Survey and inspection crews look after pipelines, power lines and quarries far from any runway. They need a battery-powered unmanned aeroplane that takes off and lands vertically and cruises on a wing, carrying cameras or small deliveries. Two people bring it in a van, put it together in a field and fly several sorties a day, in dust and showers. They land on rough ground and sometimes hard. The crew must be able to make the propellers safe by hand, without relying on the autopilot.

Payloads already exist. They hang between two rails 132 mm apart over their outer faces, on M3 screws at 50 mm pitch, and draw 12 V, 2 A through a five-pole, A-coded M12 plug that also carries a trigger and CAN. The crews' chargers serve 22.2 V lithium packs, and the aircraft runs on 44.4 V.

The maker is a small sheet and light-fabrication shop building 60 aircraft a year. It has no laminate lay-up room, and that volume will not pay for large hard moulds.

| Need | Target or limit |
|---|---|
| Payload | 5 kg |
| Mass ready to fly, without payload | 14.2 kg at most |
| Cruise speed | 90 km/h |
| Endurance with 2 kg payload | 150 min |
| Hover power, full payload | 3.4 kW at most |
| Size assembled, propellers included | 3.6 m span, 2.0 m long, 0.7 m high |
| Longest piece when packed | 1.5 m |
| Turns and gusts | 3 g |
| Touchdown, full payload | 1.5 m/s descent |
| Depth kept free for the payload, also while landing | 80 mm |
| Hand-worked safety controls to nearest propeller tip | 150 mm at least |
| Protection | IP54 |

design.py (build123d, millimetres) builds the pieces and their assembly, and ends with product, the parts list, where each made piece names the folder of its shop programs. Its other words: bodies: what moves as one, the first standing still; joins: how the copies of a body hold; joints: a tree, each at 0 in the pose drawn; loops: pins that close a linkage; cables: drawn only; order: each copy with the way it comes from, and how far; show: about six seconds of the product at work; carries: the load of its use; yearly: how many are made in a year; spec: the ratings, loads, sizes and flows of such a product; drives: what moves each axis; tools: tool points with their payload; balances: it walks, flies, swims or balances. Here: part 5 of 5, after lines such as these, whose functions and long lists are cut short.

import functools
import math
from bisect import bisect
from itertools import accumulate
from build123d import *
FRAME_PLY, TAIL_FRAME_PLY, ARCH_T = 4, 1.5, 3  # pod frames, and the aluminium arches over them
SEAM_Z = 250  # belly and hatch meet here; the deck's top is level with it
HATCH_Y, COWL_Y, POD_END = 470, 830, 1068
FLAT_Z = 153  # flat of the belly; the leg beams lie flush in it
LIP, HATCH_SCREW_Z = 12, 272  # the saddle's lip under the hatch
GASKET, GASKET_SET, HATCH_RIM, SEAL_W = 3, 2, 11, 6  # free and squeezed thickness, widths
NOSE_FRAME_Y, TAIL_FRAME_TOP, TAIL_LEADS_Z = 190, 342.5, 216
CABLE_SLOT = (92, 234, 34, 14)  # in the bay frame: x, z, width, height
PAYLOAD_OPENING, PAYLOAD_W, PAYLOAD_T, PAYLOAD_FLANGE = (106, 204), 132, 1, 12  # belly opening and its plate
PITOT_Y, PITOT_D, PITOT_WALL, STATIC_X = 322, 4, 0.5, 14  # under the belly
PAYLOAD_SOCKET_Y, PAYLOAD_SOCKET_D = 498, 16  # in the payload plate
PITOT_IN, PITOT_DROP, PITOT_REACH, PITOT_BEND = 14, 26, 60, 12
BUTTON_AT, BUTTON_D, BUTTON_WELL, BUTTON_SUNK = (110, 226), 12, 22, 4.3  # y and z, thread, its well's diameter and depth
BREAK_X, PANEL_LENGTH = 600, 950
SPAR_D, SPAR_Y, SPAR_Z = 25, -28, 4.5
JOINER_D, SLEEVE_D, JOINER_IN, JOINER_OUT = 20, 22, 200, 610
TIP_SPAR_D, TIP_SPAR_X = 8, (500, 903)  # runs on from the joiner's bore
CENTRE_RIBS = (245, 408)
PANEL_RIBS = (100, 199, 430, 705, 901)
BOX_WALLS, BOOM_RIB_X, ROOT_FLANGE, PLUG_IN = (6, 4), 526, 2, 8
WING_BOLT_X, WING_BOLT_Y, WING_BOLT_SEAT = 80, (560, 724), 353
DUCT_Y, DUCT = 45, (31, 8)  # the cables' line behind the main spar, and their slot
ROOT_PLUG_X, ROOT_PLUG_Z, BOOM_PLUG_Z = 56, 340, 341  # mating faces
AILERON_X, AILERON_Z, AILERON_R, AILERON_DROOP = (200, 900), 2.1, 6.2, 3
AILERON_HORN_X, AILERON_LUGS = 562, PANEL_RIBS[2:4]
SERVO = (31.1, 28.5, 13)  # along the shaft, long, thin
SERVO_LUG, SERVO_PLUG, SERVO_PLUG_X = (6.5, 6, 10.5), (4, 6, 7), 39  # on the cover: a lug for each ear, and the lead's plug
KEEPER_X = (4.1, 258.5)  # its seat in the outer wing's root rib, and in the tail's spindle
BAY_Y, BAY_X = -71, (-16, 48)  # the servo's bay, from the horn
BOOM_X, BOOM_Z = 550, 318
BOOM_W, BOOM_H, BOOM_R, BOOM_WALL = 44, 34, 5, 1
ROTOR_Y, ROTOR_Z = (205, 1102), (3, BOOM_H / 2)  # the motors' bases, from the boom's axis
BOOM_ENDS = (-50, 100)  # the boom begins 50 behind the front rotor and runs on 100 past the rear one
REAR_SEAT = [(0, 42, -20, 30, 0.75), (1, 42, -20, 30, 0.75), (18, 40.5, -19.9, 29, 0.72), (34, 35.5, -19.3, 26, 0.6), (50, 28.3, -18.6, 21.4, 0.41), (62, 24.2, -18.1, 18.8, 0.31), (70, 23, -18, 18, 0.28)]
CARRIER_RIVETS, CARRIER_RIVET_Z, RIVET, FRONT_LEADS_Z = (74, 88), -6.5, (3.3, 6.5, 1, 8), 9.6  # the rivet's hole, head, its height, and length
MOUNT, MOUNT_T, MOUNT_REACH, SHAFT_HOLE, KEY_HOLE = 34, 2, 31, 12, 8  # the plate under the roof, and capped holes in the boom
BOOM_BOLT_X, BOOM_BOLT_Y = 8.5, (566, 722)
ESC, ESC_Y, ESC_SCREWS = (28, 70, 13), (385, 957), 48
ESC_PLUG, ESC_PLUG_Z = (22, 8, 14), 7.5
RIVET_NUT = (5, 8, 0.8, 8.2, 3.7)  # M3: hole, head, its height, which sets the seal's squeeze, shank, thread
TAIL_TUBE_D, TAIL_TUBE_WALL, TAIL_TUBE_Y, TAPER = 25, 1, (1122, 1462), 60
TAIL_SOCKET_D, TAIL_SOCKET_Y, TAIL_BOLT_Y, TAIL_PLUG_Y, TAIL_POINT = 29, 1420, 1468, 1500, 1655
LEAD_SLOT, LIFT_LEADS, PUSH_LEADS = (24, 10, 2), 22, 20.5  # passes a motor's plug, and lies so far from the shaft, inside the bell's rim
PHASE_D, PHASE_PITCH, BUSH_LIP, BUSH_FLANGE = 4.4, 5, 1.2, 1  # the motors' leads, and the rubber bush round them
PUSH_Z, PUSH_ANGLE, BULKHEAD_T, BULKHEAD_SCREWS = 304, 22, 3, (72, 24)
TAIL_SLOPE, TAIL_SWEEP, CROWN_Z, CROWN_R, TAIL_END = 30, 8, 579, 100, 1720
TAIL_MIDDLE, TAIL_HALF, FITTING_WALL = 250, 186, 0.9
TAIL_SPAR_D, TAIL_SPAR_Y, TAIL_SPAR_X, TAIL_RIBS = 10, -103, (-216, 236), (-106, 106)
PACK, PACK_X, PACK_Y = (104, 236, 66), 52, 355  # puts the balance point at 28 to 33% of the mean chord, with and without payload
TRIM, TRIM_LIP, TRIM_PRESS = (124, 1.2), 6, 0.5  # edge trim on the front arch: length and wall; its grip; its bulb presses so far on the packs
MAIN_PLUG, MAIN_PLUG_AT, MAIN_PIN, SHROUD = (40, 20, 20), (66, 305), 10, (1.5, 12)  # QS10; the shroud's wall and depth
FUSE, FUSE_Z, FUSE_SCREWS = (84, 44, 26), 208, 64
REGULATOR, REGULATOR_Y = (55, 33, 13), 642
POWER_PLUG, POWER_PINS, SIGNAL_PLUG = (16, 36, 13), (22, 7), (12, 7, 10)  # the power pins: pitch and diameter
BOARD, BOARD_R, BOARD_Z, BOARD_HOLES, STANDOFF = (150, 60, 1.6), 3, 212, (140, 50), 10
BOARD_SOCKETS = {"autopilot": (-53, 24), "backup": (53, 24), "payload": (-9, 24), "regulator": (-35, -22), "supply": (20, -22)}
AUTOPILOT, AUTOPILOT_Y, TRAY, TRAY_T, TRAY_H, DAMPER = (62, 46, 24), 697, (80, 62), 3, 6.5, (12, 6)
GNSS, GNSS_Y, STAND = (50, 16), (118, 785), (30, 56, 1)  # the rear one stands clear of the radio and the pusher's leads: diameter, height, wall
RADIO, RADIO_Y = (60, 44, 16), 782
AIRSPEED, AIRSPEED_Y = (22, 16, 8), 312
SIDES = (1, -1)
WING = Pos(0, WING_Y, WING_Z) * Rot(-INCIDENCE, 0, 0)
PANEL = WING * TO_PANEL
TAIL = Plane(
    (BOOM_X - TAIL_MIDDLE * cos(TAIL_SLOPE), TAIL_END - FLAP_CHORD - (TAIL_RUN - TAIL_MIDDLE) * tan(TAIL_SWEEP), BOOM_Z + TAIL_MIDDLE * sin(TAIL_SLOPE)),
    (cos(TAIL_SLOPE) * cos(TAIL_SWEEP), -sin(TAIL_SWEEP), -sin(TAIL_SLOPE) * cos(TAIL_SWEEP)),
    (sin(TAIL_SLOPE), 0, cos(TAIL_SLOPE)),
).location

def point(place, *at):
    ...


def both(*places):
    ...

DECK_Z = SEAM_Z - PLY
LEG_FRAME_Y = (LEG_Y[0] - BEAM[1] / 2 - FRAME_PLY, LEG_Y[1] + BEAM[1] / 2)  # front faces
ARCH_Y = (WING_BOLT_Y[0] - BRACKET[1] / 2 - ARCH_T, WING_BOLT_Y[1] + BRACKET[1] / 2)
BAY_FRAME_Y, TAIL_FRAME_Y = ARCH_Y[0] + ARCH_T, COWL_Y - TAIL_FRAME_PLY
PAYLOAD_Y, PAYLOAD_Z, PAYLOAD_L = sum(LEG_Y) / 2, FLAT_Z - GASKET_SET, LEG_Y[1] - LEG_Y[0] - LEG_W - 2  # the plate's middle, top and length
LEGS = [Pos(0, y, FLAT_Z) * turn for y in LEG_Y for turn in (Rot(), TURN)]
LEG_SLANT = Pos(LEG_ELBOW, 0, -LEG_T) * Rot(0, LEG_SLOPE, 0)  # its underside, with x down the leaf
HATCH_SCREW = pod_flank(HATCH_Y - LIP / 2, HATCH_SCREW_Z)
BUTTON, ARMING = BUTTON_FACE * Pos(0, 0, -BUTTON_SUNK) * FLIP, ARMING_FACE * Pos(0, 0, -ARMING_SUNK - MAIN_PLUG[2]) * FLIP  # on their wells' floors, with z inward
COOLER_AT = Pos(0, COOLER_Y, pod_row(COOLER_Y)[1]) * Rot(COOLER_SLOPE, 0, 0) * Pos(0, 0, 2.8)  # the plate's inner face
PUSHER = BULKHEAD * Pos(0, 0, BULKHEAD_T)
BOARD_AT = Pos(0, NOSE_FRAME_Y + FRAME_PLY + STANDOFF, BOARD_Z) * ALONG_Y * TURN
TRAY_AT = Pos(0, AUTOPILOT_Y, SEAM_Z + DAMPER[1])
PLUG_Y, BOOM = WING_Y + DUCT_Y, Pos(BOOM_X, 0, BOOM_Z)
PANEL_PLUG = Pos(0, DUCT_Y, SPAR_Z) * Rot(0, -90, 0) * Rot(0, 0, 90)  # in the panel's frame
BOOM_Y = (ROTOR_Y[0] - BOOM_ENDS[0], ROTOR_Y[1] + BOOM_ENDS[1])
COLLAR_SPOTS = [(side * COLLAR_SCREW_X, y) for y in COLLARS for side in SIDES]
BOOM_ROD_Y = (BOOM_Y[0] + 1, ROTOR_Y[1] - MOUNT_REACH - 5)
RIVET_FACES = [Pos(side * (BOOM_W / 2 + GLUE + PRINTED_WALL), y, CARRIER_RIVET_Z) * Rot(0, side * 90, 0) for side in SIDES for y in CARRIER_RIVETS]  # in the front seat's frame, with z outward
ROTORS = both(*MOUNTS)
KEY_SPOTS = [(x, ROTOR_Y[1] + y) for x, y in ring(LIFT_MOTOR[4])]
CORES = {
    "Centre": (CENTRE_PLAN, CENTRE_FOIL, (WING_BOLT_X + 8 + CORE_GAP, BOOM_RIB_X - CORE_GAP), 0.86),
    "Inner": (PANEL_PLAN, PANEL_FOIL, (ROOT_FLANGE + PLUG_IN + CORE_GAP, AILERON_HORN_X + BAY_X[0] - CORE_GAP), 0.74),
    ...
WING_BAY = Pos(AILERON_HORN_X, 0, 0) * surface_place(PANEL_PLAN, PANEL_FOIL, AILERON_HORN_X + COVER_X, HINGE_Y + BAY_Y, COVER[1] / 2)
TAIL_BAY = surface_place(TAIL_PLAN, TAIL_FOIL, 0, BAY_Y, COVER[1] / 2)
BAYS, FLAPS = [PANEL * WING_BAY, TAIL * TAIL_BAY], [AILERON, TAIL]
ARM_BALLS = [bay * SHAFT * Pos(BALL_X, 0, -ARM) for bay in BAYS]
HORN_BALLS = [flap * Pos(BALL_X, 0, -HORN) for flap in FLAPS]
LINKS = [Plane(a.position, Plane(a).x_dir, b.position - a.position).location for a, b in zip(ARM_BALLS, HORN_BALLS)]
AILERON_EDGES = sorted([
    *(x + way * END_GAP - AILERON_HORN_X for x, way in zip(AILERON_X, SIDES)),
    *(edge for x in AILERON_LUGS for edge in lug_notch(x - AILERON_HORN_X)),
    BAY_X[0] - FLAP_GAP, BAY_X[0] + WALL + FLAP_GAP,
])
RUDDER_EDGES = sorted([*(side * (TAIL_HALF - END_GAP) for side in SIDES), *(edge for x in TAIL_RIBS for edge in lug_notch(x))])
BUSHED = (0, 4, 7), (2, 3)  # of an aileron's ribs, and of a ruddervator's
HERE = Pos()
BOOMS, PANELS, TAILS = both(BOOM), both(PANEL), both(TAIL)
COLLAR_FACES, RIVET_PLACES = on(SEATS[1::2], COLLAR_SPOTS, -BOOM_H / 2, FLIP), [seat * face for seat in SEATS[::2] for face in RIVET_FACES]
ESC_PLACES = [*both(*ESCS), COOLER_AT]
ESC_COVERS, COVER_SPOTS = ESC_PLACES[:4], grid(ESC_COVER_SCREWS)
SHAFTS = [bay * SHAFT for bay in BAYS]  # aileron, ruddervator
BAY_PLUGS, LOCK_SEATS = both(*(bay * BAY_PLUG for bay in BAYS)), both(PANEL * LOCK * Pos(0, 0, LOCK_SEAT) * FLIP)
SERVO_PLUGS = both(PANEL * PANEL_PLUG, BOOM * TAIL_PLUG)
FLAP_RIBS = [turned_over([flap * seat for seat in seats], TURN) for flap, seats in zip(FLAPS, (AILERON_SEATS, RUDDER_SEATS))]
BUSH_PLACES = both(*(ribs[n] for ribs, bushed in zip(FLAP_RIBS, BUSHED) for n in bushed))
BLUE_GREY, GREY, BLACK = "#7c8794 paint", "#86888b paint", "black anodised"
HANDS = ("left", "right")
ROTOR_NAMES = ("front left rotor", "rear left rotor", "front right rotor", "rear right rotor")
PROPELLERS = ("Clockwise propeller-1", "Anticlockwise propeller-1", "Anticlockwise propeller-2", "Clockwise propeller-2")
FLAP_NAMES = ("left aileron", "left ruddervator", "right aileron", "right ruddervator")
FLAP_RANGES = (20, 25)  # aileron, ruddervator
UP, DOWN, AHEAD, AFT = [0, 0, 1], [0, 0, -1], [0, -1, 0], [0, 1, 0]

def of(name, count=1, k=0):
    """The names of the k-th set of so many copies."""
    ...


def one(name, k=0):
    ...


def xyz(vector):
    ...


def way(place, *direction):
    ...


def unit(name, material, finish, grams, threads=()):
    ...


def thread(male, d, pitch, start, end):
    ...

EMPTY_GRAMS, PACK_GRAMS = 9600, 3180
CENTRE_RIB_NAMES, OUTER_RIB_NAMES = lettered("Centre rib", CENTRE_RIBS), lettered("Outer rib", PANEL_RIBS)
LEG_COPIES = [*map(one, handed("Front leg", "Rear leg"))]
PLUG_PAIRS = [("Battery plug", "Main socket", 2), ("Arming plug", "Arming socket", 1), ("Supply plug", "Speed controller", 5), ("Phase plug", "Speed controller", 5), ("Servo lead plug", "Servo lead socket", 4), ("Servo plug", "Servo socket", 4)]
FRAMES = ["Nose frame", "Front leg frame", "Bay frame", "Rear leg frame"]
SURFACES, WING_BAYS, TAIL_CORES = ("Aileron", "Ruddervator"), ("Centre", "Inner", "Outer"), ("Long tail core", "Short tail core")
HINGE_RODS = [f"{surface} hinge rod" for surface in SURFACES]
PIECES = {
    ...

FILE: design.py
    "Stop button": unit("latching push button 12, sealed, with lamp, break contact, 6 V 2 A", "aluminium", "red anodised", 6, thread(True, BUTTON_D, 0.75, 0, 10)),
    "Stop button nut": unit("panel nut M12 x 0.75", "brass", "steel", 1, thread(False, BUTTON_D, 0.75, 0, 2)),
    "Payload socket": unit("panel socket M12, coding A, 5 contacts, 4 A, sealed", "brass and PA6", "steel", 20, thread(True, PAYLOAD_SOCKET_D, 1.5, 0, 10)),
    "Payload socket nut": unit("panel nut M16 x 1.5", "brass", "steel", 2.8, thread(False, PAYLOAD_SOCKET_D, 1.5, 0, 3)),
    "Servo regulator": unit("switching regulator, 44.4 V to 6 V 10 A", "aluminium", BLACK, 38),
    "Seat seal": unit("closed-cell foam sealing tape 6 x 3, self-adhesive", "foam", "black foam", 2),
    "Vent patch": unit("protective vent 25, water-repellent mesh on a self-adhesive polyester ring", "PET", "white plastic", 0.2),
    "Battery pack": unit("lithium battery pack 6S, 22.2 V 40 Ah, with protection and thermistor", "lithium cells in PVC", "#27303d plastic", PACK_GRAMS),
    "Strap": {**unit("hook-and-loop battery strap 25 x 750, with cinch buckle", "nylon webbing", "black fabric", 20), "flexible": True},
    "Arch trim": unit(f"sponge edge trim with bulb, for sheet {ARCH_T} thick, cut {TRIM[0]} long", "rubber EPDM", "black rubber", 3.5),
    "Flight controller": unit("flight controller, two inertial units, two barometers, 5 V 2.5 W", "aluminium", BLACK, 75),
    "GNSS receiver": unit("RTK satellite receiver with aerial and compass, 5 V 0.7 W", "ABS", "black plastic", 36),
    "Radio": unit("telemetry radio 900 MHz with aerial, 5 V 4 W", "aluminium", BLACK, 48),
    "Airspeed sensor": unit("differential pressure sensor, 5 V 0.02 W", "ABS", "black plastic", 4),
}


def glued(first, *others):
    return [[first, other, "glue"] for other in others]


def flap_parts(k):
    """Of a control surface: its skin, its horn, its ribs from the root outward, and the bush of each rib that has one."""
    side, kind = divmod(k, 2)
    name, bushes = SURFACES[kind], of("Hinge bush", len(BUSH_PLACES) // 2, side)[len(BUSHED[0]) * kind :]
    ribs = of(f"{name} rib", len(FLAP_RIBS[kind]) // 2, side)
    return one(f"{name} skin", side) if kind else f"{name} skin {HANDS[side]}-1", one(f"{name} horn", side), ribs, {ribs[n]: bush for n, bush in zip(BUSHED[kind], bushes)}


def flap_joins(k):
    skin, horn, ribs, bushes = flap_parts(k)
    return [*glued(skin, horn, *ribs), *([rib, bush, "glue"] for rib, bush in bushes.items())]


def cores(bay, k):
    """The upper and the lower one."""
    return [f"{bay} {side} core {HANDS[k]}-1" for side in ("upper", "lower")] if bay in WING_BAYS else of(f"{bay} core", 2, k)


def side_joins(k, hand):
    centre, outer, tail = (f"{name} skin {hand}-1" for name in ("Centre", "Outer", "Tail"))
    boom_rib, root_rib, wing_servo, tail_servo, root, pylon = (f"{name} {hand}-1" for name in ("Boom rib", "Root rib", "Wing servo rib", "Tail servo rib", "Tail root", "Pylon"))
    centre_ribs, outer_ribs, tail_ribs = [one(name, k) for name in CENTRE_RIB_NAMES], [one(name, k) for name in OUTER_RIB_NAMES], of("Tail rib", 2, k)
    links = [one("Spar link", k), one("Mouth link", k)]
    under = f"Outer underskin {hand}-1"
    bays = zip(CORES, ((centre, centre), (outer, under), (outer, under), (tail, tail), (tail, tail)), (centre_ribs, outer_ribs[:3], outer_ribs[3:4], tail_ribs[:1], tail_ribs[1:]))
    return [
        *glued("Main spar-1", *centre_ribs, boom_rib, *links),
        *glued("Rear spar-1", *centre_ribs, boom_rib),
        *(join for bay, skins, ribs in bays for core, skin in zip(cores(bay, k), skins) for join in glued(core, skin, *ribs)),
        *glued(centre, "Wing box-1", *centre_ribs, boom_rib, "Wing fairing-1", f"Back fairing {hand}-1"),
        *glued(one("Joiner sleeve", k), boom_rib, centre_ribs[-1], *links),
        *glued(boom_rib, one("Servo socket", 2 * k), *of("Boom anchor", 2, k)),
        *glued(one("Power plug", k), "Wing box-1"),
        *glued(one("Wing joiner", k), root_rib, *outer_ribs[:3], wing_servo, *of("Spar ring", 2, k)),
        *glued(one("Tip spar", k), *of("Spar ring", 2, k), *outer_ribs[3:]),
        *glued(root_rib, one("Wing dowel", k), one("Lock nut", k)),
        *glued(one("Aileron web", k), *outer_ribs[2:4], wing_servo),
        *glued(outer, root_rib, *outer_ribs, wing_servo, one("Aileron web", k), f"Wing tip {hand}-1"),
        *glued(under, outer, root_rib, wing_servo, one("Aileron web", k), f"Wing tip {hand}-1"),
        *glued(one("Rod guide", k), root_rib, outer_ribs[0]),
        *([one(rod, k), keeper, "glue"] for rod, keeper in zip(HINGE_RODS, of("Rod keeper", 2, k))),
        *flap_joins(2 * k),
        *flap_joins(2 * k + 1),
        *glued(one("Boom", k), pylon, *of("Boom saddle", 2, k), *of("Boom rod", 4, k), *(one(name, k) for name in ("Motor carrier", "Front nacelle", "Motor mount", "Rear seat"))),
        *glued(one("Motor carrier", k), one("Front nacelle", k)),
        *([rivet, one(name, k), "crimp"] for rivet in of("Carrier rivet", len(RIVET_FACES), k) for name in ("Boom", "Motor carrier")),
        *([cap, one("Boom", k), "snap"] for cap in of("Hole cap", len(KEY_SPOTS), k)),
        *([nut, one("Boom", k), "crimp"] for nut in of("Rivet nut", 2 * len(COVER_SPOTS), k)),
        *([insert, one("Rear nacelle", k), "press"] for insert in of("Nacelle insert", len(COLLAR_SPOTS), k)),
        *glued(pylon, one("Power plug", 2 + k), one("Pylon gasket", k), *of("Boom sleeve", 4, k)),
        *glued(one("Tail tube", k), one("Rear nacelle", k), one("Tail bung", k)),
        *glued(one("Tail bung", k), one("Servo socket", 2 * k + 1)),
        *glued(one("Tail spar", k), *tail_ribs, tail_servo, root, "Tail crown-1"),
        *glued(one("Tail web", k), *tail_ribs, tail_servo),
        *glued(tail, *tail_ribs, tail_servo, one("Tail web", k), root, "Tail crown-1"),
        *([cover, plug, "glue"] for cover, plug in zip(of(f"Servo cover {hand}", 2), of("Servo lead plug", 2, k))),  # on foam tape
    ]


# Ribs, fittings and spars are bonded in a jig, which gives each its station and its twist; cores and skin are then bagged onto them in the form.
JOINS = [
    *glued("Deck-1", *map(one, [*FRAMES, "Tail frame", "Front arch", "Rear arch", "Pack cleat", "Nut plate", "Wing saddle", "Lip seal"]), *of("Main socket", 2), *of("Damper", 4)),
    *glued("Deck-1", "Radio-1", "Airspeed sensor-1", "Servo regulator-1", "GNSS receiver-1"),  # on foam tape, which peels off
    *glued("Receiver stand-1", "Deck-1", "GNSS receiver-2"),
    *glued("Front arch-1", "Bay frame-1", "Arch trim-1"),
    *glued("Rear arch-1", "Rear leg frame-1"),
    *glued("Autopilot tray-1", *of("Damper", 4)),
    *glued("Belly shell-1", *map(one, ["Deck", *FRAMES, "Tail frame", "Pitot mount", "Arming well", "Button well", "Vent patch"]), *of("Leg beam", 2), *of("Keel", 2)),
    *glued("Arming well-1", "Arming socket-1"),
    *glued("Payload plate-1", "Payload gasket-1", *of("Payload spacer", 4)),
    *glued("Pitot mount-1", "Pitot tube-1"),
    *glued("Wing saddle-1", "Belly shell-1", "Front arch-1", "Rear arch-1", "Tail frame-1", "Lip seal-1", "Seat seal-1", *of("Wing sleeve", 4)),
    *([wall, bush, "press"] for wall, bush in zip((*(one(name, k) for k in range(2) for name in ("Front nacelle", "Motor mount")), "Motor bulkhead-1", "Tail frame-1"), of("Lead bush", 6))),
    *([cover, gasket, "glue"] for cover, gasket in zip(of("Controller cover", 4), of("Controller gasket", 4))),
    *([cap, "Wing box-1", "press"] for cap in of("Wing cap", 4)),
    ["Back fairing left-1", "Back fairing right-1", "glue"],
    *glued("Tail cowl-1", "Tail frame-1", "Belly shell-1", "Wing saddle-1"),
    *glued("Hatch frame-1", "Hatch-1", "Hatch gasket-1", "Hatch hook-1", "Hatch bow-1"),
    *glued("Hatch-1", "Hatch bow-1"),
    *([leaf, pad, "glue"] for leaf, pad in zip(LEG_COPIES, of("Foot pad", 4))),
    # Plugs are held by their sprung contacts, and pulled by hand
    *([*pair, "press"] for plug, socket, count in PLUG_PAIRS for pair in zip(of(plug, count), of(socket, count))),
    *([insert, "Wing saddle-1", "press"] for insert in of("Hatch insert", 2)),
    *([insert, "Tail cowl-1", "press"] for insert in of("Bulkhead insert", 4)),
    *glued("Wing box-1", "Main spar-1", "Rear spar-1"),
    *(join for k, hand in enumerate(HANDS) for join in side_joins(k, hand)),
]

BODIES = {"frame": ["Deck-1"], "pusher": ["Pusher motor bell-1", "Pusher propeller-1", "Pusher washer-1", "Pusher nut-1"]}
JOINTS = [{"name": "pusher", "type": "hinge", "on": "frame", "moves": "pusher", "at": xyz(PUSHER.position), "axis": AFT}]
DRIVES = [{"joint": "pusher", "by": ["Pusher motor stator-1", "Pusher motor bell-1"], "rated": 1.5, "peak": 2.8, "speed": 42000}]
LOOPS = []
for k, name in enumerate(ROTOR_NAMES):  # the minute of hover at full load takes 1.6 N m at the front and 1.4 at the rear; peak thrust is twice the weight
    BODIES[name] = [one("Lift motor bell", k), PROPELLERS[k], one("Lift washer", k), *of("Propeller screw", 2, k)]
    JOINTS.append({"name": name, "type": "hinge", "on": "frame", "moves": name, "at": xyz(ROTORS[k].position), "axis": UP})
    DRIVES.append({"joint": name, "by": [one("Lift motor stator", k), one("Lift motor bell", k)], "rated": 1.6, "peak": 3.2, "speed": 42000})


def link_ends(name, k):
    """Of a linkage's two ball links, the one at the arm and the one at the horn."""
    return [one(name, k // 2 * 4 + k % 2 + end) for end in (0, 2)]


for k, name in enumerate(FLAP_NAMES):
    arm, link, throw = f"{name} servo", f"{name} rod", FLAP_RANGES[k % 2]
    skin, flap_horn, flap_ribs, flap_bushes = flap_parts(k)
    axis = way(both(*FLAPS)[k], 1, 0, 0)
    BODIES[arm] = [one("Servo output", k), link_ends("Link ball", k)[0], one("Arm screw", k)]
    BODIES[link] = [*link_ends("Link housing", k), *link_ends("Pushrod nut", k), one("Pushrod", k)]
    BODIES[name] = [skin, flap_horn, *flap_ribs, *flap_bushes.values(), link_ends("Link ball", k)[1], one("Horn screw", k), one("Horn nut", k)]
    JOINTS += [
        {"name": arm, "type": "hinge", "on": "frame", "moves": arm, "at": xyz(both(*SHAFTS)[k].position), "axis": axis},
        {"name": link, "type": "hinge", "on": arm, "moves": link, "at": xyz(both(*ARM_BALLS)[k].position), "axis": axis},
        {"name": name, "type": "hinge", "on": "frame", "moves": name, "at": xyz(both(*FLAPS)[k].position), "axis": axis, "range": [-throw, throw]},
    ]
    LOOPS.append({"between": [link, name], "at": xyz(both(*HORN_BALLS)[k].position), "axis": axis})
    DRIVES.append({"joint": name, "by": [one("Servo case", k), one("Servo output", k)], "rated": 0.3, "peak": 0.9, "speed": 545})  # 0.75 N m and 667 deg/s, through arm and horn


# ---- Order of assembly


def put(names, side=None, travel=30):
    names = [names] if isinstance(names, str) else names
    return {"put": names, "from": side, "travel": travel} if side else {"put": names}


def built(name, steps, side, travel):
    """A group that is built aside, and the step that brings it."""
    return [{"group": name, "steps": steps}, put(f"@{name}", side, travel)]


def core_steps(bays, k, place):
    return [put([cores(bay, k)[n] for bay in bays], way(place, 0, 0, side)) for n, side in enumerate(SIDES)]


def shell_steps(bays, skin, k, place, travel):
    """The cores are laid on the ribs, and the skin is drawn over them from the outer end."""
    return [*core_steps(bays, k, place), put(skin, way(place, SIDES[k], 0, 0), travel)]

def flap_steps(k):
    """The ribs go into the skin from its outer end, the innermost first."""
    (skin, horn, ribs, bushes), place, edges = flap_parts(k), both(*FLAPS)[k], (AILERON_EDGES, RUDDER_EDGES)[k % 2]
    out, steps = way(place, SIDES[k // 2], 0, 0), [put(skin)]
    for rib, x in zip(ribs, edges):
        travel = round(edges[-1] - x) + 10
        steps += built(f"bushed {rib.lower()}", [put(rib), put(bushes[rib], out, 10)], out, travel) if rib in bushes else [put(rib, out, travel)]
    return built(FLAP_NAMES[k], [*steps, put(horn, way(place, 0, 0, -1))], way(place, 0, 1, 0), 60)


def motor_steps(kind, k, up):
    """A motor, and its screws from behind."""
    parts = [one(f"{kind} motor {part}", k) for part in ("base", "stator", "bell")] + of(f"{kind} motor bearing", 2, k)
    return [put(parts, up, 50), put(of(f"{kind} motor screw", 4, k), [-v for v in up], 50)]


def controller_steps(k, plate):
    """A controller on its plate. Its plugs go on outside the boom or the cowl: the motor's has come in through the lead slot, and both hang out on their spare lead."""
    up, down = (way(ESC_PLACES[k], 0, 0, side) for side in SIDES)
    plugs = (put(one(name, k), way(ESC_PLACES[k], 0, end, 0), 12) for name, end in (("Supply plug", -1), ("Phase plug", 1)))
    return [put(plate), put(one("Speed controller", k), up), put(of("Controller screw", 2, k), down), *plugs]


def socket_steps(k, side):
    return [put([one("Power socket", k), *of("Float bush", 2, k)], side), put(of("Socket screw", 2, k), side)]


def hinge_steps(k, side, travel):
    """The dry rod of one control surface, with its keeper."""
    rod = [put(one(HINGE_RODS[k % 2], k // 2)), put(one("Rod keeper", k), side, 10)]
    return [*built(f"{FLAP_NAMES[k]} hinge rod", rod, side, travel), put(one("Keeper screw", k), side)]


def linkage_steps(k):
    """Servo, cover and pushrod of one control surface."""
    bay, link = both(*BAYS)[k], both(*LINKS)[k]
    below, aside = way(bay, 0, 0, -1), way(bay, (-1, 1)[k // 2], 0, 0)
    servo = [
        put(one(f"Servo cover {HANDS[k // 2]}", k % 2)),
        put([one("Servo case", k), one("Servo output", k), one("Servo lead plug", k)], way(bay, 0, 0, 1)),
        put(of("Ear screw", 2, k), aside, 15),
        put(one("Servo lead socket", k), way(BAY_PLUGS[k], 0, 0, 1), 6),
    ]
    ends = [put(names, way(link, 0, 0, end), 20) for end, nut, *eye in zip((-1, 1), *(link_ends(name, k) for name in ("Pushrod nut", "Link housing", "Link ball"))) for names in (nut, eye)]
    return [
        *built(f"{FLAP_NAMES[k]} servo", servo, below, 40),
        put(of("Cover screw", 4, k), below),
        *built(f"{FLAP_NAMES[k]} link", [put(one("Pushrod", k)), *ends], aside, 8),
        put([one("Arm screw", k), one("Horn screw", k)], aside, 14),
        put(one("Horn nut", k), [-v for v in aside], 8),
    ]


def centre_wing_steps():
    steps = [put("Wing box-1"), put("Main spar-1", [1, 0, 0], 720), put("Rear spar-1", [1, 0, 0], 660)]
    for k, hand in enumerate(HANDS):
        out, along = [SIDES[k], 0, 0], way(PANELS[k], SIDES[k], 0, 0)
        rib = [put(f"Boom rib {hand}-1"), put(of("Boom anchor", 2, k), UP), put(one("Servo socket", 2 * k), along)]
        steps += [
            *(put(one(name, k), out, BREAK_X + 10 - x) for name, x in zip(CENTRE_RIB_NAMES, CENTRE_RIBS)),
            put(one("Spar link", k), out, BREAK_X + 10 - CENTRE_RIBS[-1]),
            *built(f"{hand} boom rib", rib, out, 90),
            put(one("Mouth link", k), out),
            put(one("Joiner sleeve", k), along, JOINER_IN + 10),
        ]
    return [
        *steps,
        *(step for k, hand in enumerate(HANDS) for step in shell_steps(["Centre"], f"Centre skin {hand}-1", k, WING, BREAK_X + 10)),
        put(of("Power plug", 2), DOWN),
        *(step for k in (2, 3) for step in socket_steps(k, DOWN)),
        put("Wing fairing-1", [0, -1, 1], 40),
        *(put(f"Back fairing {hand}-1", UP) for hand in HANDS),
    ]


def outer_wing_steps(k, hand):
    out, inward, aft = way(PANELS[k], SIDES[k], 0, 0), way(PANELS[k], -SIDES[k], 0, 0), way(PANELS[k], 0, 1, 0)
    ribs = [one(name, k) for name in OUTER_RIB_NAMES]
    return [
        put(f"Root rib {hand}-1"),
        put(one("Lock nut", k), way(PANELS[k], 0, 0, 1)),
        put(one("Wing dowel", k), out, 40),
        put(one("Wing joiner", k), out, JOINER_IN + 20),
        *(put(rib, out, JOINER_OUT + 10 - x) for rib, x in zip(ribs[:3], PANEL_RIBS)),
        put(one("Rod guide", k), inward, AILERON_X[0] + 10),
        put(f"Wing servo rib {hand}-1", out, 80),
        *built(f"{hand} tip spar", [put(one("Tip spar", k)), *(put(name, inward, 120) for name in of("Spar ring", 2, k)[::-1])], out, 130),
        *(put(rib, out, TIP_SPAR_X[1] + 10 - x) for rib, x in zip(ribs[3:], PANEL_RIBS[3:])),
        put(one("Aileron web", k), aft, 30),
        *core_steps(["Inner", "Outer"], k, PANELS[k]),
        *(put(f"Outer {shell} {hand}-1", way(PANELS[k], 0, 0, side)) for shell, side in zip(("skin", "underskin"), SIDES)),
        put(f"Wing tip {hand}-1", out),
        *flap_steps(2 * k),
        *hinge_steps(2 * k, inward, AILERON_X[1] + 10),
        *linkage_steps(2 * k),
    ]


def boom_steps(k, hand):
    front, rear, rivets = 2 * k, 2 * k + 1, len(RIVET_FACES)
    nacelle = [
        put(one("Rear nacelle", k)),
        put(of("Nacelle insert", len(COLLAR_SPOTS), k), DOWN),
        put(one("Tail tube", k), AFT, 150),
        put(one("Tail bung", k), AFT, 60),
        put(one("Servo socket", rear), AFT),
    ]
    steps = [
        put(one("Boom", k)),
        put(of("Boom rod", 4, k), AHEAD, BOOM_ROD_Y[1] - BOOM_Y[0] + 10),
        put(one("Rear seat", k), AFT, BOOM_ENDS[1] + REAR_SEAT[-1][0] + 10),
        put(of("Rivet nut", 2 * len(COVER_SPOTS), k), DOWN),
        put(one("Motor carrier", k), AHEAD, 60),
        put(one("Front nacelle", k), AHEAD, 130),
        *(put(rivet, way(place, 0, 0, 1)) for rivet, place in zip(of("Carrier rivet", rivets, k), RIVET_PLACES[k * rivets :])),
        {"put": [one("Lead bush", front)], "path": [[0, -20, 0], [0, 0, 40]]},
        put(one("Motor mount", k), AFT, BOOM_ENDS[1] + MOUNT),
        put(one("Lead bush", rear), UP),
    ]
    for n in (front, rear):
        steps += [
            *motor_steps("Lift", n, UP),
            *built(f"{ROTOR_NAMES[n]} controller", [*controller_steps(n, one("Controller cover", n)), put(one("Controller gasket", n), UP)], DOWN, 30),
            put(of("Controller cover screw", len(COVER_SPOTS), n), DOWN),
        ]
    return [
        *steps,
        *built(f"{hand} rear nacelle", nacelle, AFT, 100),
        put(of("Nacelle screw", len(COLLAR_SPOTS), k), DOWN),
        put(of("Boom sleeve", 4, k), UP, 60),
        put(f"Pylon {hand}-1", UP),
        put(one("Power plug", 2 + k), UP),
        put(one("Pylon gasket", k), UP),
        put([*of("Boom saddle", 2, k), *of("Hole cap", len(KEY_SPOTS), k)], DOWN),
    ]


def tail_steps():
    steps = [put("Tail crown-1")]
    for k, hand in enumerate(HANDS):
        out, ribs = way(TAILS[k], SIDES[k], 0, 0), of("Tail rib", 2, k)
        panel = [
            put(one("Tail spar", k)),
            put(ribs[0], out, 350),
            put(f"Tail servo rib {hand}-1", out, 270),
            put(ribs[1], out, 140),
            put(one("Tail web", k), way(TAILS[k], 0, 1, 0)),
            *shell_steps(["Long tail", "Short tail"], f"Tail skin {hand}-1", k, TAILS[k], 2 * TAIL_HALF + 60),
        ]
        steps += [
            *built(f"{hand} tail panel", panel, out, 50),
            put(f"Tail root {hand}-1", out, 70),
            *flap_steps(2 * k + 1),
            *hinge_steps(2 * k + 1, out, TAIL_HALF + KEEPER_X[1] + 20),
            *linkage_steps(2 * k + 1),
        ]
    return steps


def frame_steps(frame, parts, washers, screws, side):
    """Aluminium fittings screwed to a frame through it."""
    return [put(frame), put(parts, [-v for v in side]), put(washers, side), put(screws, side)]


BOARD_STEPS = [put(of("Standoff", 4), AFT), put(of("Standoff screw", 4), AHEAD), put("Power board-1", AFT), put(of("Board screw", 4), AFT)]
FUSE_STEPS = [put("Fuse box-1", AHEAD), put(of("Fuse screw", 2), AFT)]
BELLY_STEPS = [
    put("Belly shell-1"),
    put(["Pitot mount-1", "Vent patch-1"], UP, 110),
    put("Pitot tube-1", DOWN),
    *(put(name, way(ARMING, 0, 0, 1)) for name in ("Arming well-1", "Arming socket-1")),
    *(put(name, way(BUTTON, 0, 0, side), 25) for name, side in (("Button well-1", 1), ("Stop button-1", -1), ("Stop button nut-1", 1))),
]
ORDER = [
    put("Deck-1"),
    *built("nose frame", [put("Nose frame-1"), *BOARD_STEPS], DOWN, 30),
    put("Bay frame-1", DOWN),
    *built("front leg frame", frame_steps("Front leg frame-1", "Leg beam-1", of("Beam washer", 3), of("Beam screw", 3), AHEAD) + FUSE_STEPS, DOWN, 30),
    *built("rear leg frame", frame_steps("Rear leg frame-1", "Leg beam-2", of("Beam washer", 3, 1), of("Beam screw", 3, 1), AFT), DOWN, 30),
    put(of("Keel", 2), DOWN),
    *(put(of("Keel screw", 4, k), [side, 0, 0], 20) for k, side in enumerate(SIDES)),
    *(step for k, (arch, side) in enumerate((("Front arch", AHEAD), ("Rear arch", AFT)))
      for step in built(arch.lower(), frame_steps(one(arch), of("Wing bracket", 2, k), of("Bracket washer", 4, k), of("Bracket screw", 4, k), side), UP, 50)),
    put("Arch trim-1", DOWN, 10),
    put(of("Arch washer", 8), AFT),
    put(of("Arch screw", 8), AFT),
    *built("tail frame", [put("Tail frame-1"), put("Lead bush-6", AHEAD)], AFT, 30),
    put(["Nut plate-1", "Radio-1", "Airspeed sensor-1"], DOWN),
    put(["Pack cleat-1", "Servo regulator-1", "Receiver stand-1", *of("Main socket", 2), *of("Damper", 4)], UP),
    put(["Autopilot tray-1", *of("GNSS receiver", 2)], UP, 100),
    *built("belly", BELLY_STEPS, DOWN, 120),
    *built("saddle", [put("Wing saddle-1"), *(put(one("Hatch insert", k), way(place, 0, 0, 1)) for k, place in enumerate(both(HATCH_SCREW))), *socket_steps(0, UP), *socket_steps(1, UP), put("Lip seal-1", AHEAD)], UP, 120),
    put(["Seat seal-1", *of("Wing sleeve", 4)], UP, 50),
    put("Flight controller-1", UP, 120),
    put(of("Autopilot screw", 4), UP, 120),
    *built("cowl", [put("Tail cowl-1"), put(of("Bulkhead insert", 4), AFT)], AFT, 30),
    *built("cruise controller", controller_steps(4, "Cooling plate-1"), way(COOLER_AT, 0, 0, -1), 30),
    put(of("Cooling plate screw", 4), way(COOLER_AT, 0, 0, -1)),
    *built("cruise motor", [put("Motor bulkhead-1"), put("Lead bush-5", AHEAD), *motor_steps("Pusher", 0, AFT)], AFT, 30),
    put(of("Bulkhead screw", 4), AFT),
    put(LEG_COPIES, DOWN),
    put(of("Leg screw", 8), DOWN),
    *(put(pad, way(place * LEG_SLANT, 1, 0, 0)) for pad, place in zip(of("Foot pad", 4), LEGS)),
    *built("payload plate", [put("Payload plate-1"), put([*of("Payload spacer", 4), "Payload socket-1"], UP), put("Payload socket nut-1", DOWN), put("Payload gasket-1", UP)], DOWN, 30),
    put(of("Payload screw", 4), DOWN),
    *built("centre wing", centre_wing_steps(), UP, 60),
    put(of("Wing washer", 4), UP, 40),
    put(of("Wing bolt", 4), UP, 60),
    put(of("Wing cap", 4), UP),
    *(step for k, hand in enumerate(HANDS) for step in built(f"{hand} boom", boom_steps(k, hand), DOWN, 80)),
    put(of("Boom bolt", 8), DOWN, 70),
    *(put(name, way(place, 0, 0, -1), 15) for name, place in zip(of("Servo plug", 4), SERVO_PLUGS)),  # drawn out of the outer wings and the tail on their spare lead
    *built("tail", tail_steps(), AFT, 80),
    put(of("Tail bolt", 2), UP, 40),
    put(of("Tail nut", 2), DOWN),
    *(step for k, hand in enumerate(HANDS) for step in built(f"{hand} wing", outer_wing_steps(k, hand), way(PANELS[k], SIDES[k], 0, 0), JOINER_IN + 20)),
    *(put(one(name, k), way(PANELS[k], 0, 0, -1)) for k in range(2) for name in ("Lock washer", "Lock screw")),
    *({"put": [pack], "path": [[0, HATCH_Y - LIP - GASKET - 1 - PACK_Y - PACK[1], 0], [0, 0, 140]]} for pack in of("Battery pack", 2)),
    {"put": ["Strap-1"], "in_place": "threaded"},
    put("Pack stop-1", UP, 130),
    put("Pack stop screw-1", UP, 130),
    put(of("Battery plug", 2), UP, 130),
    {"group": "hatch", "steps": [put("Hatch-1"), put("Hatch bow-1", AFT), put("Hatch frame-1", DOWN), put(["Hatch gasket-1", "Hatch hook-1"], DOWN)]},
    {"put": ["@hatch"], "path": [[0, -LIP - GASKET - 1, 0], [0, 0, 140]]},
    *(put(one("Hatch screw", k), way(place, 0, 0, 1)) for k, place in enumerate(both(HATCH_SCREW))),
    put(list(PROPELLERS), UP),
    put(of("Lift washer", 4), UP),
    put(of("Propeller screw", 8), UP),
    *(put(name, AFT, 40) for name in ("Pusher propeller-1", "Pusher washer-1", "Pusher nut-1")),
    put("Arming plug-1", way(ARMING, 0, 0, -1)),
]

# ---- Cables
#
# Supply rails
#   Drives, 44.4 V; 12 A in cruise, 78 A in hover, 125 A in transition, 337 A for 10 s at most with all five motors at peak torque: two 6S packs in series,
#     two anti-spark plugs and the arming plug (400 A peak), 8 AWG, to the fuse box, whose Hall sensor reports the current to the flight controller.
#     An 80 A fuse feeds each wing (39 A in hover, 140 A peak), and a 60 A fuse the pusher (45 A, 56 A peak). Each lead runs beside its return.
#     The harness is thin-wall ETFE aircraft wire for 150 C; the packs and the motors keep their own silicone leads.
#   Avionics, 44.4 V, 5 A at most: from the main socket ahead of the arming plug, by a 10 A fuse in the box, to the power board, so it runs with the drives dead and outlives a blown drive fuse.
#     The board's four fuses sit in holders under the deck's opening, and its divider reports the voltage.
#   5 V, 3 A, twice: two buck converters on the board, each behind a 2 A fuse, to the flight controller's two inputs;
#     it feeds two satellite receivers, the radio, the airspeed sensor and the current sensor.
#   12 V, 2 A: a third converter behind a 2 A fuse, to the payload socket; its other three contacts carry the trigger and CAN from the flight controller.
#   6 V, 10 A: the servo regulator, behind a 3 A fuse on the board; the four servos (7 A if all stall), through the flight controller's servo rail;
#     and, through the stop button, the five controllers' opto-couplers (0.1 A).
# Stops
#   Pulling the arming plug cuts every drive and nothing else; it goes in last, after boot and checks, while the stop button is latched.
#   The stop button breaks the opto-couplers' feed by wire, whatever the flight controller does: no pulse gets through, and each controller stops its motor.
#   A broken wire does the same. Both are worked from ahead of the nose; the pilot's kill switch blocks the throttles by radio, from a distance.
# Loads
#   Lift motors: an 80 A controller each, in the boom; 10 AWG from the fuse box by the root and boom plugs, 12 AWG in the boom and for the three phases.
#   Pusher motor: an 80 A controller on the cowl's cooling plate; twisted 12 AWG from the fuse box, and 12 AWG for the three phases.
#   Throttle and servo pulses: six cores from the flight controller and one from the stop button to each boom plug, then three cores to each controller and servo.
#   Each motor, controller and servo ends in a keyed plug, and its lead has the spare length to pull it.
#   No motor has a brake or an encoder: the controllers sense back-EMF and brake electrically.

RED, DARK, YELLOW, SIGNAL = "red rubber", "black rubber", "yellow rubber", "grey plastic"
X, Y, Z = Vector(1, 0, 0), Vector(0, 1, 0), Vector(0, 0, 1)
POLES = ((1, RED), (-1, DARK))
PHASES = ((-PHASE_PITCH, RED), (0, YELLOW), (PHASE_PITCH, DARK))
AWG = {8: 5.1, 10: 3.6, 12: 2.9}  # over the insulation
UNIT_Z = TRAY_AT.position.Z + TRAY_H + AUTOPILOT[2] / 2  # the flight controller's sockets
PLUG_BACK = ESC[1] / 2 + ESC_PLUG[2]  # where the leads leave a controller's plugs


def cable(d, finish, *spots, place=HERE, side=1):
    """Through points, each with its direction if that is set; side -1 mirrors it to the right."""
    points = [Vector(spot[0] if len(spot) == 2 else spot) for spot in spots]
    legs = [(b - a).normalized() for a, b in zip(points, points[1:])]
    ways = [Vector(spot[1]) if len(spot) == 2 else a + b for spot, a, b in zip(spots, [legs[0], *legs], [*legs, legs[-1]])]
    flip = lambda v: xyz((side * v[0], v[1], v[2]))
    return {"d": d, "finish": finish, "through": [["frame", flip(xyz(point(place, *p))), flip(way(place, *w.normalized()))] for p, w in zip(points, ways)]}


def servo_lead(across, *spots, **where):
    """Supply, return and pulse, side by side."""
    return [cable(1.2, finish, *((Vector(at) + Vector(across) * 1.2 * k, heading) for at, heading in spots), **where) for k, finish in ((-1, DARK), (0, RED), (1, YELLOW))]


def socket(name):
    return point(BOARD_AT, *BOARD_SOCKETS[name], BOARD[2]), Y


def window(x, z):
    """Through the front leg frame."""
    return (x, LEG_FRAME_Y[0] + FRAME_PLY / 2, z), Y


def slot(side, across, up=0):
    """The straight run through the bay frame."""
    return [((side * (CABLE_SLOT[0] + across), y, CABLE_SLOT[1] + up), Y) for y in (ARCH_Y[0] - 10, BAY_FRAME_Y + 16)]


def cowl_slot(x):
    return [((x, y, TAIL_LEADS_Z), Y) for y in (TAIL_FRAME_Y - 12, COWL_Y + 6)]


def drive_cables():
    (x, y), pin, high = MAIN_PLUG_AT, MAIN_PLUG[0] / 4, MAIN_PLUG[2]
    under, over, inward = SEAM_Z - high, SEAM_Z + high, Vector(way(ARMING, 0, 0, 1))
    dead, live = (point(ARMING, side * pin, 0, high) for side in SIDES)
    box_y, box_x, slot_z = LEG_FRAME_Y[0] - FUSE[2], FUSE[0] / 2, PUSH_Z - PUSH_LEADS
    regulator = REGULATOR_Y + REGULATOR[1] / 2
    cooler = lambda dx, end: (point(COOLER_AT, dx, end * PLUG_BACK, ESC_PLUG_Z), way(COOLER_AT, 0, 1, 0))
    return [
        *(cable(6, finish, ((side * x + pole * pin, PACK_Y, 298), -Y), ((side * x + pole * pin, y, over), -Z)) for side in SIDES for pole, finish in POLES),
        cable(AWG[8], RED, ((pin - x, y, under), -Z), ((-36, y, 210), X), ((36, y, 210), X), ((x - pin, y, under), Z)),  # series link
        cable(AWG[8], RED, ((x + pin, y, under), -Z), ((71, y - 1, 217), (-0.9, -0.2, -1)), ((51, y - 8, 209), (-1, -0.8, 0)), ((42, 279, 216), (0.1, -1.1, 0.6)), ((52, 265, 223), (1, -0.5, 0.3)), (live, -inward)),
        cable(AWG[8], RED, (dead, inward), ((46, 251, 228), (-1, 0.6, -0.2)), ((28, 280, 210), (-0.2, 1, -0.5)), ((22, y + 4, 203), (-0.4, 1, 0)), ((3, 362, FUSE_Z + 5), Y), ((3, box_y, FUSE_Z + 5), Y)),
        cable(AWG[8], DARK, ((-x - pin, y, under), -Z), ((-50, y, 204), X), ((-27, y, 204), X), ((-8, y + 19, 205), Y), ((-3, 362, FUSE_Z + 5), Y), ((-3, box_y, FUSE_Z + 5), Y)),
        *(cable(AWG[10], finish, ((box_x, box_y + 8, FUSE_Z + 4 + 2.7 * pole), X), window(66, FUSE_Z + 4 + 2.7 * pole), *slot(1, 2.7 * pole - 3), ((66 + 2.7 * pole, 640, 222), Y), ((60, PLUG_Y + 2.7 * pole, 260), Z),
                ((ROOT_PLUG_X, PLUG_Y + 2.7 * pole, 295), Z), ((ROOT_PLUG_X, PLUG_Y + pole * POWER_PINS[0] / 2, ROOT_PLUG_Z - POWER_PLUG[2]), Z), side=side) for side in SIDES for pole, finish in POLES),
        *(cable(AWG[12], finish, ((-box_x, box_y + 10, FUSE_Z - 7 + 2.3 * pole), -X), window(-62, FUSE_Z - 7 + 2.3 * pole), *slot(-1, -11.5, 2.3 * pole), ((-50, 640, 202 + 2.3 * pole), Y),
                ((-20 - 2.3 * pole, LEG_FRAME_Y[1], 192), Y), *cowl_slot(-PHASE_PITCH * pole), cooler(-7 * pole, -1)) for pole, finish in POLES),
        *(cable(PHASE_D, finish, cooler(dx, 1), ((dx, POD_END - 14, slot_z), Y), ((dx, POD_END + BULKHEAD_T + 6, slot_z), Y)) for dx, finish in PHASES),
        cable(2, SIGNAL, ((-10, AUTOPILOT_Y + AUTOPILOT[1] / 2, UNIT_Z), Y), ((-36, 748, 272), (-1, 1, 0)), ((-54, 770, 248), -Z), ((-30, 792, 223), (1, 1, 0)), *cowl_slot(-0.6), cooler(-0.6, -1)),
        # From the stop button, by the regulator's terminals, to the opto-couplers
        cable(1.2, RED, ((-26, regulator, SEAM_Z + 4), Y), ((-46, 672, 259), Y), ((-47, 745, 259), Y), ((-50, 770, 246), -Z), ((-26, 788, 223), (1, 1, 0)), *cowl_slot(1), cooler(1, -1)),
        *(cable(1.2, RED, ((24, regulator, SEAM_Z + 6), Y), ((42, 668, 278), Z), ((ROOT_PLUG_X - 3, PLUG_Y - 4, ROOT_PLUG_Z - POWER_PLUG[2]), Z), side=side) for side in SIDES),
    ]


def avionics_cables():
    box_y, wall, back, front = LEG_FRAME_Y[0] - FUSE[2], AUTOPILOT[0] / 2, AUTOPILOT_Y + AUTOPILOT[1] / 2, AUTOPILOT_Y - AUTOPILOT[1] / 2
    regulator_z, port_z, payload_z = SEAM_Z + REGULATOR[2] / 2, DECK_Z - AIRSPEED[2] - 6, PAYLOAD_Z + 9
    board = socket("supply")[0]
    return [
        cable(2.4, RED, ((MAIN_PLUG_AT[0] + MAIN_PLUG[0] / 4, MAIN_PLUG_AT[1] + 5, SEAM_Z - MAIN_PLUG[2]), -Z), ((56, 330, 210), (-1, 1, 0)), ((15, 380, FUSE_Z - 5), Y), ((15, box_y, FUSE_Z - 5), Y)),
        *(cable(2.4, finish, (board + X * 2 * pole, Y), ((-32 + 1.3 * pole, 320, 190), Y), ((-32 + 1.3 * pole, box_y, FUSE_Z - 14), Y)) for pole, finish in POLES),
        *(cable(3.4, SIGNAL, socket("autopilot"), ((66, 250, 242), (0.6, 1, 0)), ((92, 292, 242), (0.4, 1, 0)), window(101, 222), *slot(1, 11.5), ((98, 630, 230), Y), ((84, 690, 224), Y), ((76, 712, 250), Z), ((wall, 714, UNIT_Z + 4), -X), side=side) for side in SIDES),  # and the backup
        cable(3, SIGNAL, socket("regulator"), ((88, 300, 196), Y), window(96, 214), *slot(1, 6, 3), ((92, 615, 238), Y), ((76, REGULATOR_Y, 250), (-1, 0.3, 1)), ((REGULATOR[0] / 2, REGULATOR_Y, regulator_z), -X)),
        cable(4, SIGNAL, ((-REGULATOR[0] / 2, REGULATOR_Y, regulator_z), -X), ((-42, REGULATOR_Y + 6, 268), (0, 0.5, 1)), ((-30, REGULATOR_Y + 16, UNIT_Z + 3), (1, 0.5, 0)), ((-16, front, UNIT_Z), Y)),
        cable(3, SIGNAL, socket("payload"), ((-50, 260, 218), (-1, 1, 0)), ((-92, 310, 212), Y), window(-92, 204), ((-50, 500, 192), (1, 1, 0)), ((-20, 520, 188), X), ((-2, PAYLOAD_SOCKET_Y, payload_z), -Z)),
        cable(2.4, SIGNAL, ((2, PAYLOAD_SOCKET_Y, payload_z), Z), ((30, 480, 188), X), ((70, 490, 196), (1, 1, 1)), *slot(1, 6, -3), ((92, 630, 228), Y), ((78, 684, 228), Y), ((72, 704, 250), Z), ((wall, 707, UNIT_Z), -X)),
        cable(2, SIGNAL, ((-FUSE[0] / 2, box_y + 6, FUSE_Z + 16), -X), window(-90, 226), *slot(-1, 6, 3), ((-90, 620, 238), Y), ((-74, 654, 252), (1, 0.6, 1)), ((-wall, 680, UNIT_Z), X)),  # current sensor
        cable(2.4, SIGNAL, (point(BUTTON, 0, 0, 20), way(BUTTON, 0, 0, 1)), ((52, 142, 228), (0.6, 1, -0.3)), *(((84, NOSE_FRAME_Y + dy, 212), Y) for dy in (-4, 6)), ((76, 235, 200), Y), ((80, 290, 200), Y),
              window(76, 225), *slot(1, -11.5, -3), ((72, 615, 234), Y), ((56, REGULATOR_Y - 4, 247), (-1, 0, 1)), ((REGULATOR[0] / 2, REGULATOR_Y - 6, regulator_z), -X)),
        *(cable(3.4, SIGNAL, ((20, PLUG_Y, UNIT_Z + AUTOPILOT[2] / 2), Z), ((ROOT_PLUG_X - 5, PLUG_Y, ROOT_PLUG_Z - POWER_PLUG[2]), Z), side=side) for side in SIDES),
        cable(3, SIGNAL, ((0, GNSS_Y[0], SEAM_Z), -Z), ((-40, 140, 226), (-1, 0.6, 0)), *(((-86, NOSE_FRAME_Y + dy, 222), Y) for dy in (-4, 20)), ((-100, 320, 218), Y), window(-98, 212), *slot(-1, 6, -3),
              ((-92, 630, 228), Y), ((-78, 684, 228), Y), ((-72, 704, 250), Z), ((-wall, 707, UNIT_Z), X)),
        cable(2, SIGNAL, ((AIRSPEED[0] / 2, AIRSPEED_Y, DECK_Z - 4), X), ((40, 326, 241), (1, 1, 0)), window(70, 229), *slot(1, -11.5, 3), ((62, 615, 241), Y), ((49, 650, 237), Y), ((48.5, 668, 252), Z), ((wall, 678, UNIT_Z - 4), -X)),
        cable(3, SIGNAL, ((0, GNSS_Y[1] - GNSS[0] / 2, SEAM_Z + STAND[1] + 5), -Y), ((0, back, UNIT_Z), -Y)),
        cable(3, SIGNAL, ((RADIO[0] / 2, RADIO_Y, DECK_Z - 8), X), ((54, 776, 256), Z), ((30, 748, 272), (-1, -1, 0)), ((15, back, UNIT_Z), -Y)),
        *(cable(5, "clear", ((start, PITOT_Y, FLAT_Z + PITOT_IN), Z), ((port, AIRSPEED_Y + 4, 200), Z), ((port, AIRSPEED_Y, port_z), Z)) for start, port in ((0, 0), (STATIC_X, 6))),  # pitot and static hose
    ]


def spare(start, along, across, length):
    """A lead folded back on itself and forward again."""
    start, along, across = Vector(start), Vector(along), Vector(across)
    spots = [(0, 0, along), (0.5, 5, across), (1, 0, -along), (1, -length, -along), (1.5, -length - 5, across), (2, -length, along)]
    return [(start + across * 10 * row + along * run, heading) for row, run, heading in spots]

def side_cables(side):
    plug, z, length = POWER_PLUG[0] / 2, ROOT_PLUG_Z + 10, SIGNAL_PLUG[2]
    under, floor = BOOM_PLUG_Z - BOOM_Z - POWER_PLUG[2], ESC_PLUG_Z - BOOM_H / 2 - RIVET_NUT[2]
    in_bay = lambda bay, *spots: [(point(bay, *spot), way(bay, *heading)) for spot, heading in spots]
    lead_socket, spindle = ((SERVO_PLUG_X, -SERVO_PLUG[2], 5), Y), BOOM * Pos(0, TAIL_PLUG_Y, 0) * Rot(0, TAIL_SLOPE, 0)
    wing = [
        *(cable(d, finish, *(((x, PLUG_Y + dy * POWER_PINS[0] / 2, z), X) for x in (ROOT_PLUG_X + plug, WING_BOLT_X + 2)), *(((x, PLUG_Y + dy * 2.7, z + rise), X) for x in (120, BOOM_RIB_X - 40)),
                *(((x, PLUG_Y + dy * POWER_PINS[0] / 2, z + 0.5), X) for x in (BOOM_RIB_X, BOOM_X - plug)), side=side) for d, finish, dy, rise in ((AWG[10], RED, 1, 0), (AWG[10], DARK, -1, 0), (3.4, SIGNAL, 0, 4))),
        *servo_lead(Y, ((BOOM_X + plug, PLUG_Y, z + 1), X), (point(PANEL * PANEL_PLUG, 0, 0, length), X), side=side),
        *servo_lead(Z, ((length, DUCT_Y, SPAR_Z), X), *spare((80, 55, SPAR_Z), X, -Y, 30), ((AILERON_LUGS[0], 38, 2.5), X), *spare((515, 50, 2), X, -Y, 35), ((AILERON_HORN_X + BAY_X[0], 25, 1), X),
                    *in_bay(WING_BAY, ((26, -25, 9), X), ((36.5, -15, 6), Y), lead_socket), place=PANEL, side=side),
        *servo_lead(way(TAIL, 0, 0, 1), *in_bay(spindle, ((0, length, 0), Y), ((6, 40, 0), Y), ((6, 78, 0), Y), ((1, 83, 0), -X), ((-4, 78, 0), -Y), ((-4, 54, 0), -Y), ((-14, 45, 0), -X)),
                    *in_bay(TAIL, ((TAIL_HALF, -70, 0), -X), ((TAIL_RIBS[1], -60, 0), -X), *spare((64, -56, 0), -X, -Y, 28)), *in_bay(TAIL * TAIL_BAY, ((BAY_X[1] - 3, -11.5, 7.5), -X), lead_socket), side=side),
        *(wire for bay in BAYS for wire in servo_lead(Z, ((30, SERVO[1] / 2, 8), Y), ((34, 18, 7), X), ((37.3, 13, 5.5), -Y), ((SERVO_PLUG_X, SERVO_PLUG[2], 5), -Y), place=bay, side=side)),
    ]
    # In the boom the supply passes between the bolts' sleeves, and the tail's lead beside them; two waves in the supply let a controller come down out of its window.
    boom = servo_lead(X, ((-5, PLUG_Y, under), -Z), ((-15.5, PLUG_Y + 22, -4), Y), ((-15.5, BOOM_BOLT_Y[1] + 10, -4), Y), *spare((-14, 870, -10), Y, Z, 60), ((-14, ESC_Y[1], 6), Y), ((-14, ROTOR_Y[1] - LIFT_LEADS, 0), Y),
                      *(((7, y, 0), Y) for y in (TAIL_TUBE_Y[0] - 4, TAIL_BOLT_Y - 10, TAIL_BOLT_Y + 4)), ((0, TAIL_PLUG_Y - length, 0), Y), place=BOOM, side=side)
    for end, y, rotor, bolts in zip((-1, 1), ESC_Y, ROTOR_Y, BOOM_BOLT_Y):
        back = y - end * PLUG_BACK
        for d, finish, x, start, rise in ((AWG[12], RED, 2.4, POWER_PINS[0] / 2 + 2.5 * end, 0), (AWG[12], DARK, -2.4, 2.5 * end - POWER_PINS[0] / 2, 0), (2, SIGNAL, 0, 3 * end, 4)):
            waves = [(x, back + (bolts + end * 8 - back) * k / 4, (9 if k % 2 else floor) + rise) for k in (4, 3, 2, 1)]
            run = [(x, PLUG_Y + start + end * 18, floor + rise), *waves, (3 * x, back, floor)]
            boom.append(cable(d, finish, ((x, PLUG_Y + start, under), -Z), *((spot, Y * end) for spot in run), place=BOOM, side=side))
        if end > 0:  # up through the roof
            run = [(rotor - LIFT_LEADS - 16, floor - 3, Y), (rotor - LIFT_LEADS, floor + 13, Z), (rotor - LIFT_LEADS, ROTOR_Z[1] + 6, Z)]
        else:  # through the bulkhead, and along the carrier
            run = [(BOOM_Y[0] + 16, FRONT_LEADS_Z, -Y), (BOOM_Y[0] - 4, FRONT_LEADS_Z, -Y), *((rotor + reach, ROTOR_Z[0] + 2.8, -Y) for reach in (30, 20))]
        for x, finish in PHASES:
            boom.append(cable(PHASE_D, finish, ((x, y + end * PLUG_BACK, floor), Y * end), *(((x, along, high), heading) for along, high, heading in run), place=BOOM, side=side))
    return wing + boom


CABLES = [*drive_cables(), *avionics_cables(), *side_cables(1), *side_cables(-1)]

HOVER = {name: 1440 * turn for name, turn in zip(ROTOR_NAMES, (-1, 1, 1, -1))}

product = {
    "name": "Electric VTOL fixed-wing aircraft",
    "yearly": 60,
    "pieces": PIECES,
    "bodies": BODIES,
    "joins": JOINS,
    "joints": JOINTS,
    "loops": LOOPS,
    "drives": DRIVES,
    "tools": [{"on": "Payload plate-1", "at": [0, PAYLOAD_Y, PAYLOAD_Z - PAYLOAD_T], "payload_kg": 5}],
    "carries": [{"on": ["Payload plate-1"], "newtons": 49}],
    "balances": True,
    "cables": CABLES,
    "order": ORDER,
    "show": [
        {"move": HOVER, "seconds": 1.5, "steady": True},
        {"move": {**{name: 2 * turned for name, turned in HOVER.items()}, "pusher": 1440}, "seconds": 1.5, "steady": True},
        {"move": {"pusher": 2520, **dict(zip(FLAP_NAMES, (20, 25, -20, 25)))}, "seconds": 1, "steady": True},
        {"move": {"pusher": 3960, **dict(zip(FLAP_NAMES, (-20, -25, 20, -25)))}, "seconds": 1.3, "steady": True},
        {"move": {"pusher": 4680, **dict.fromkeys(FLAP_NAMES, 0)}, "seconds": 0.7, "steady": True},
    ],
    # On its legs it stands 589 high at the crown.
    "spec": {"size": [3200, 1720, 640], "grams": EMPTY_GRAMS + 2 * PACK_GRAMS, "volts": 44.4, "watts": 3400, "ip": 54},
}
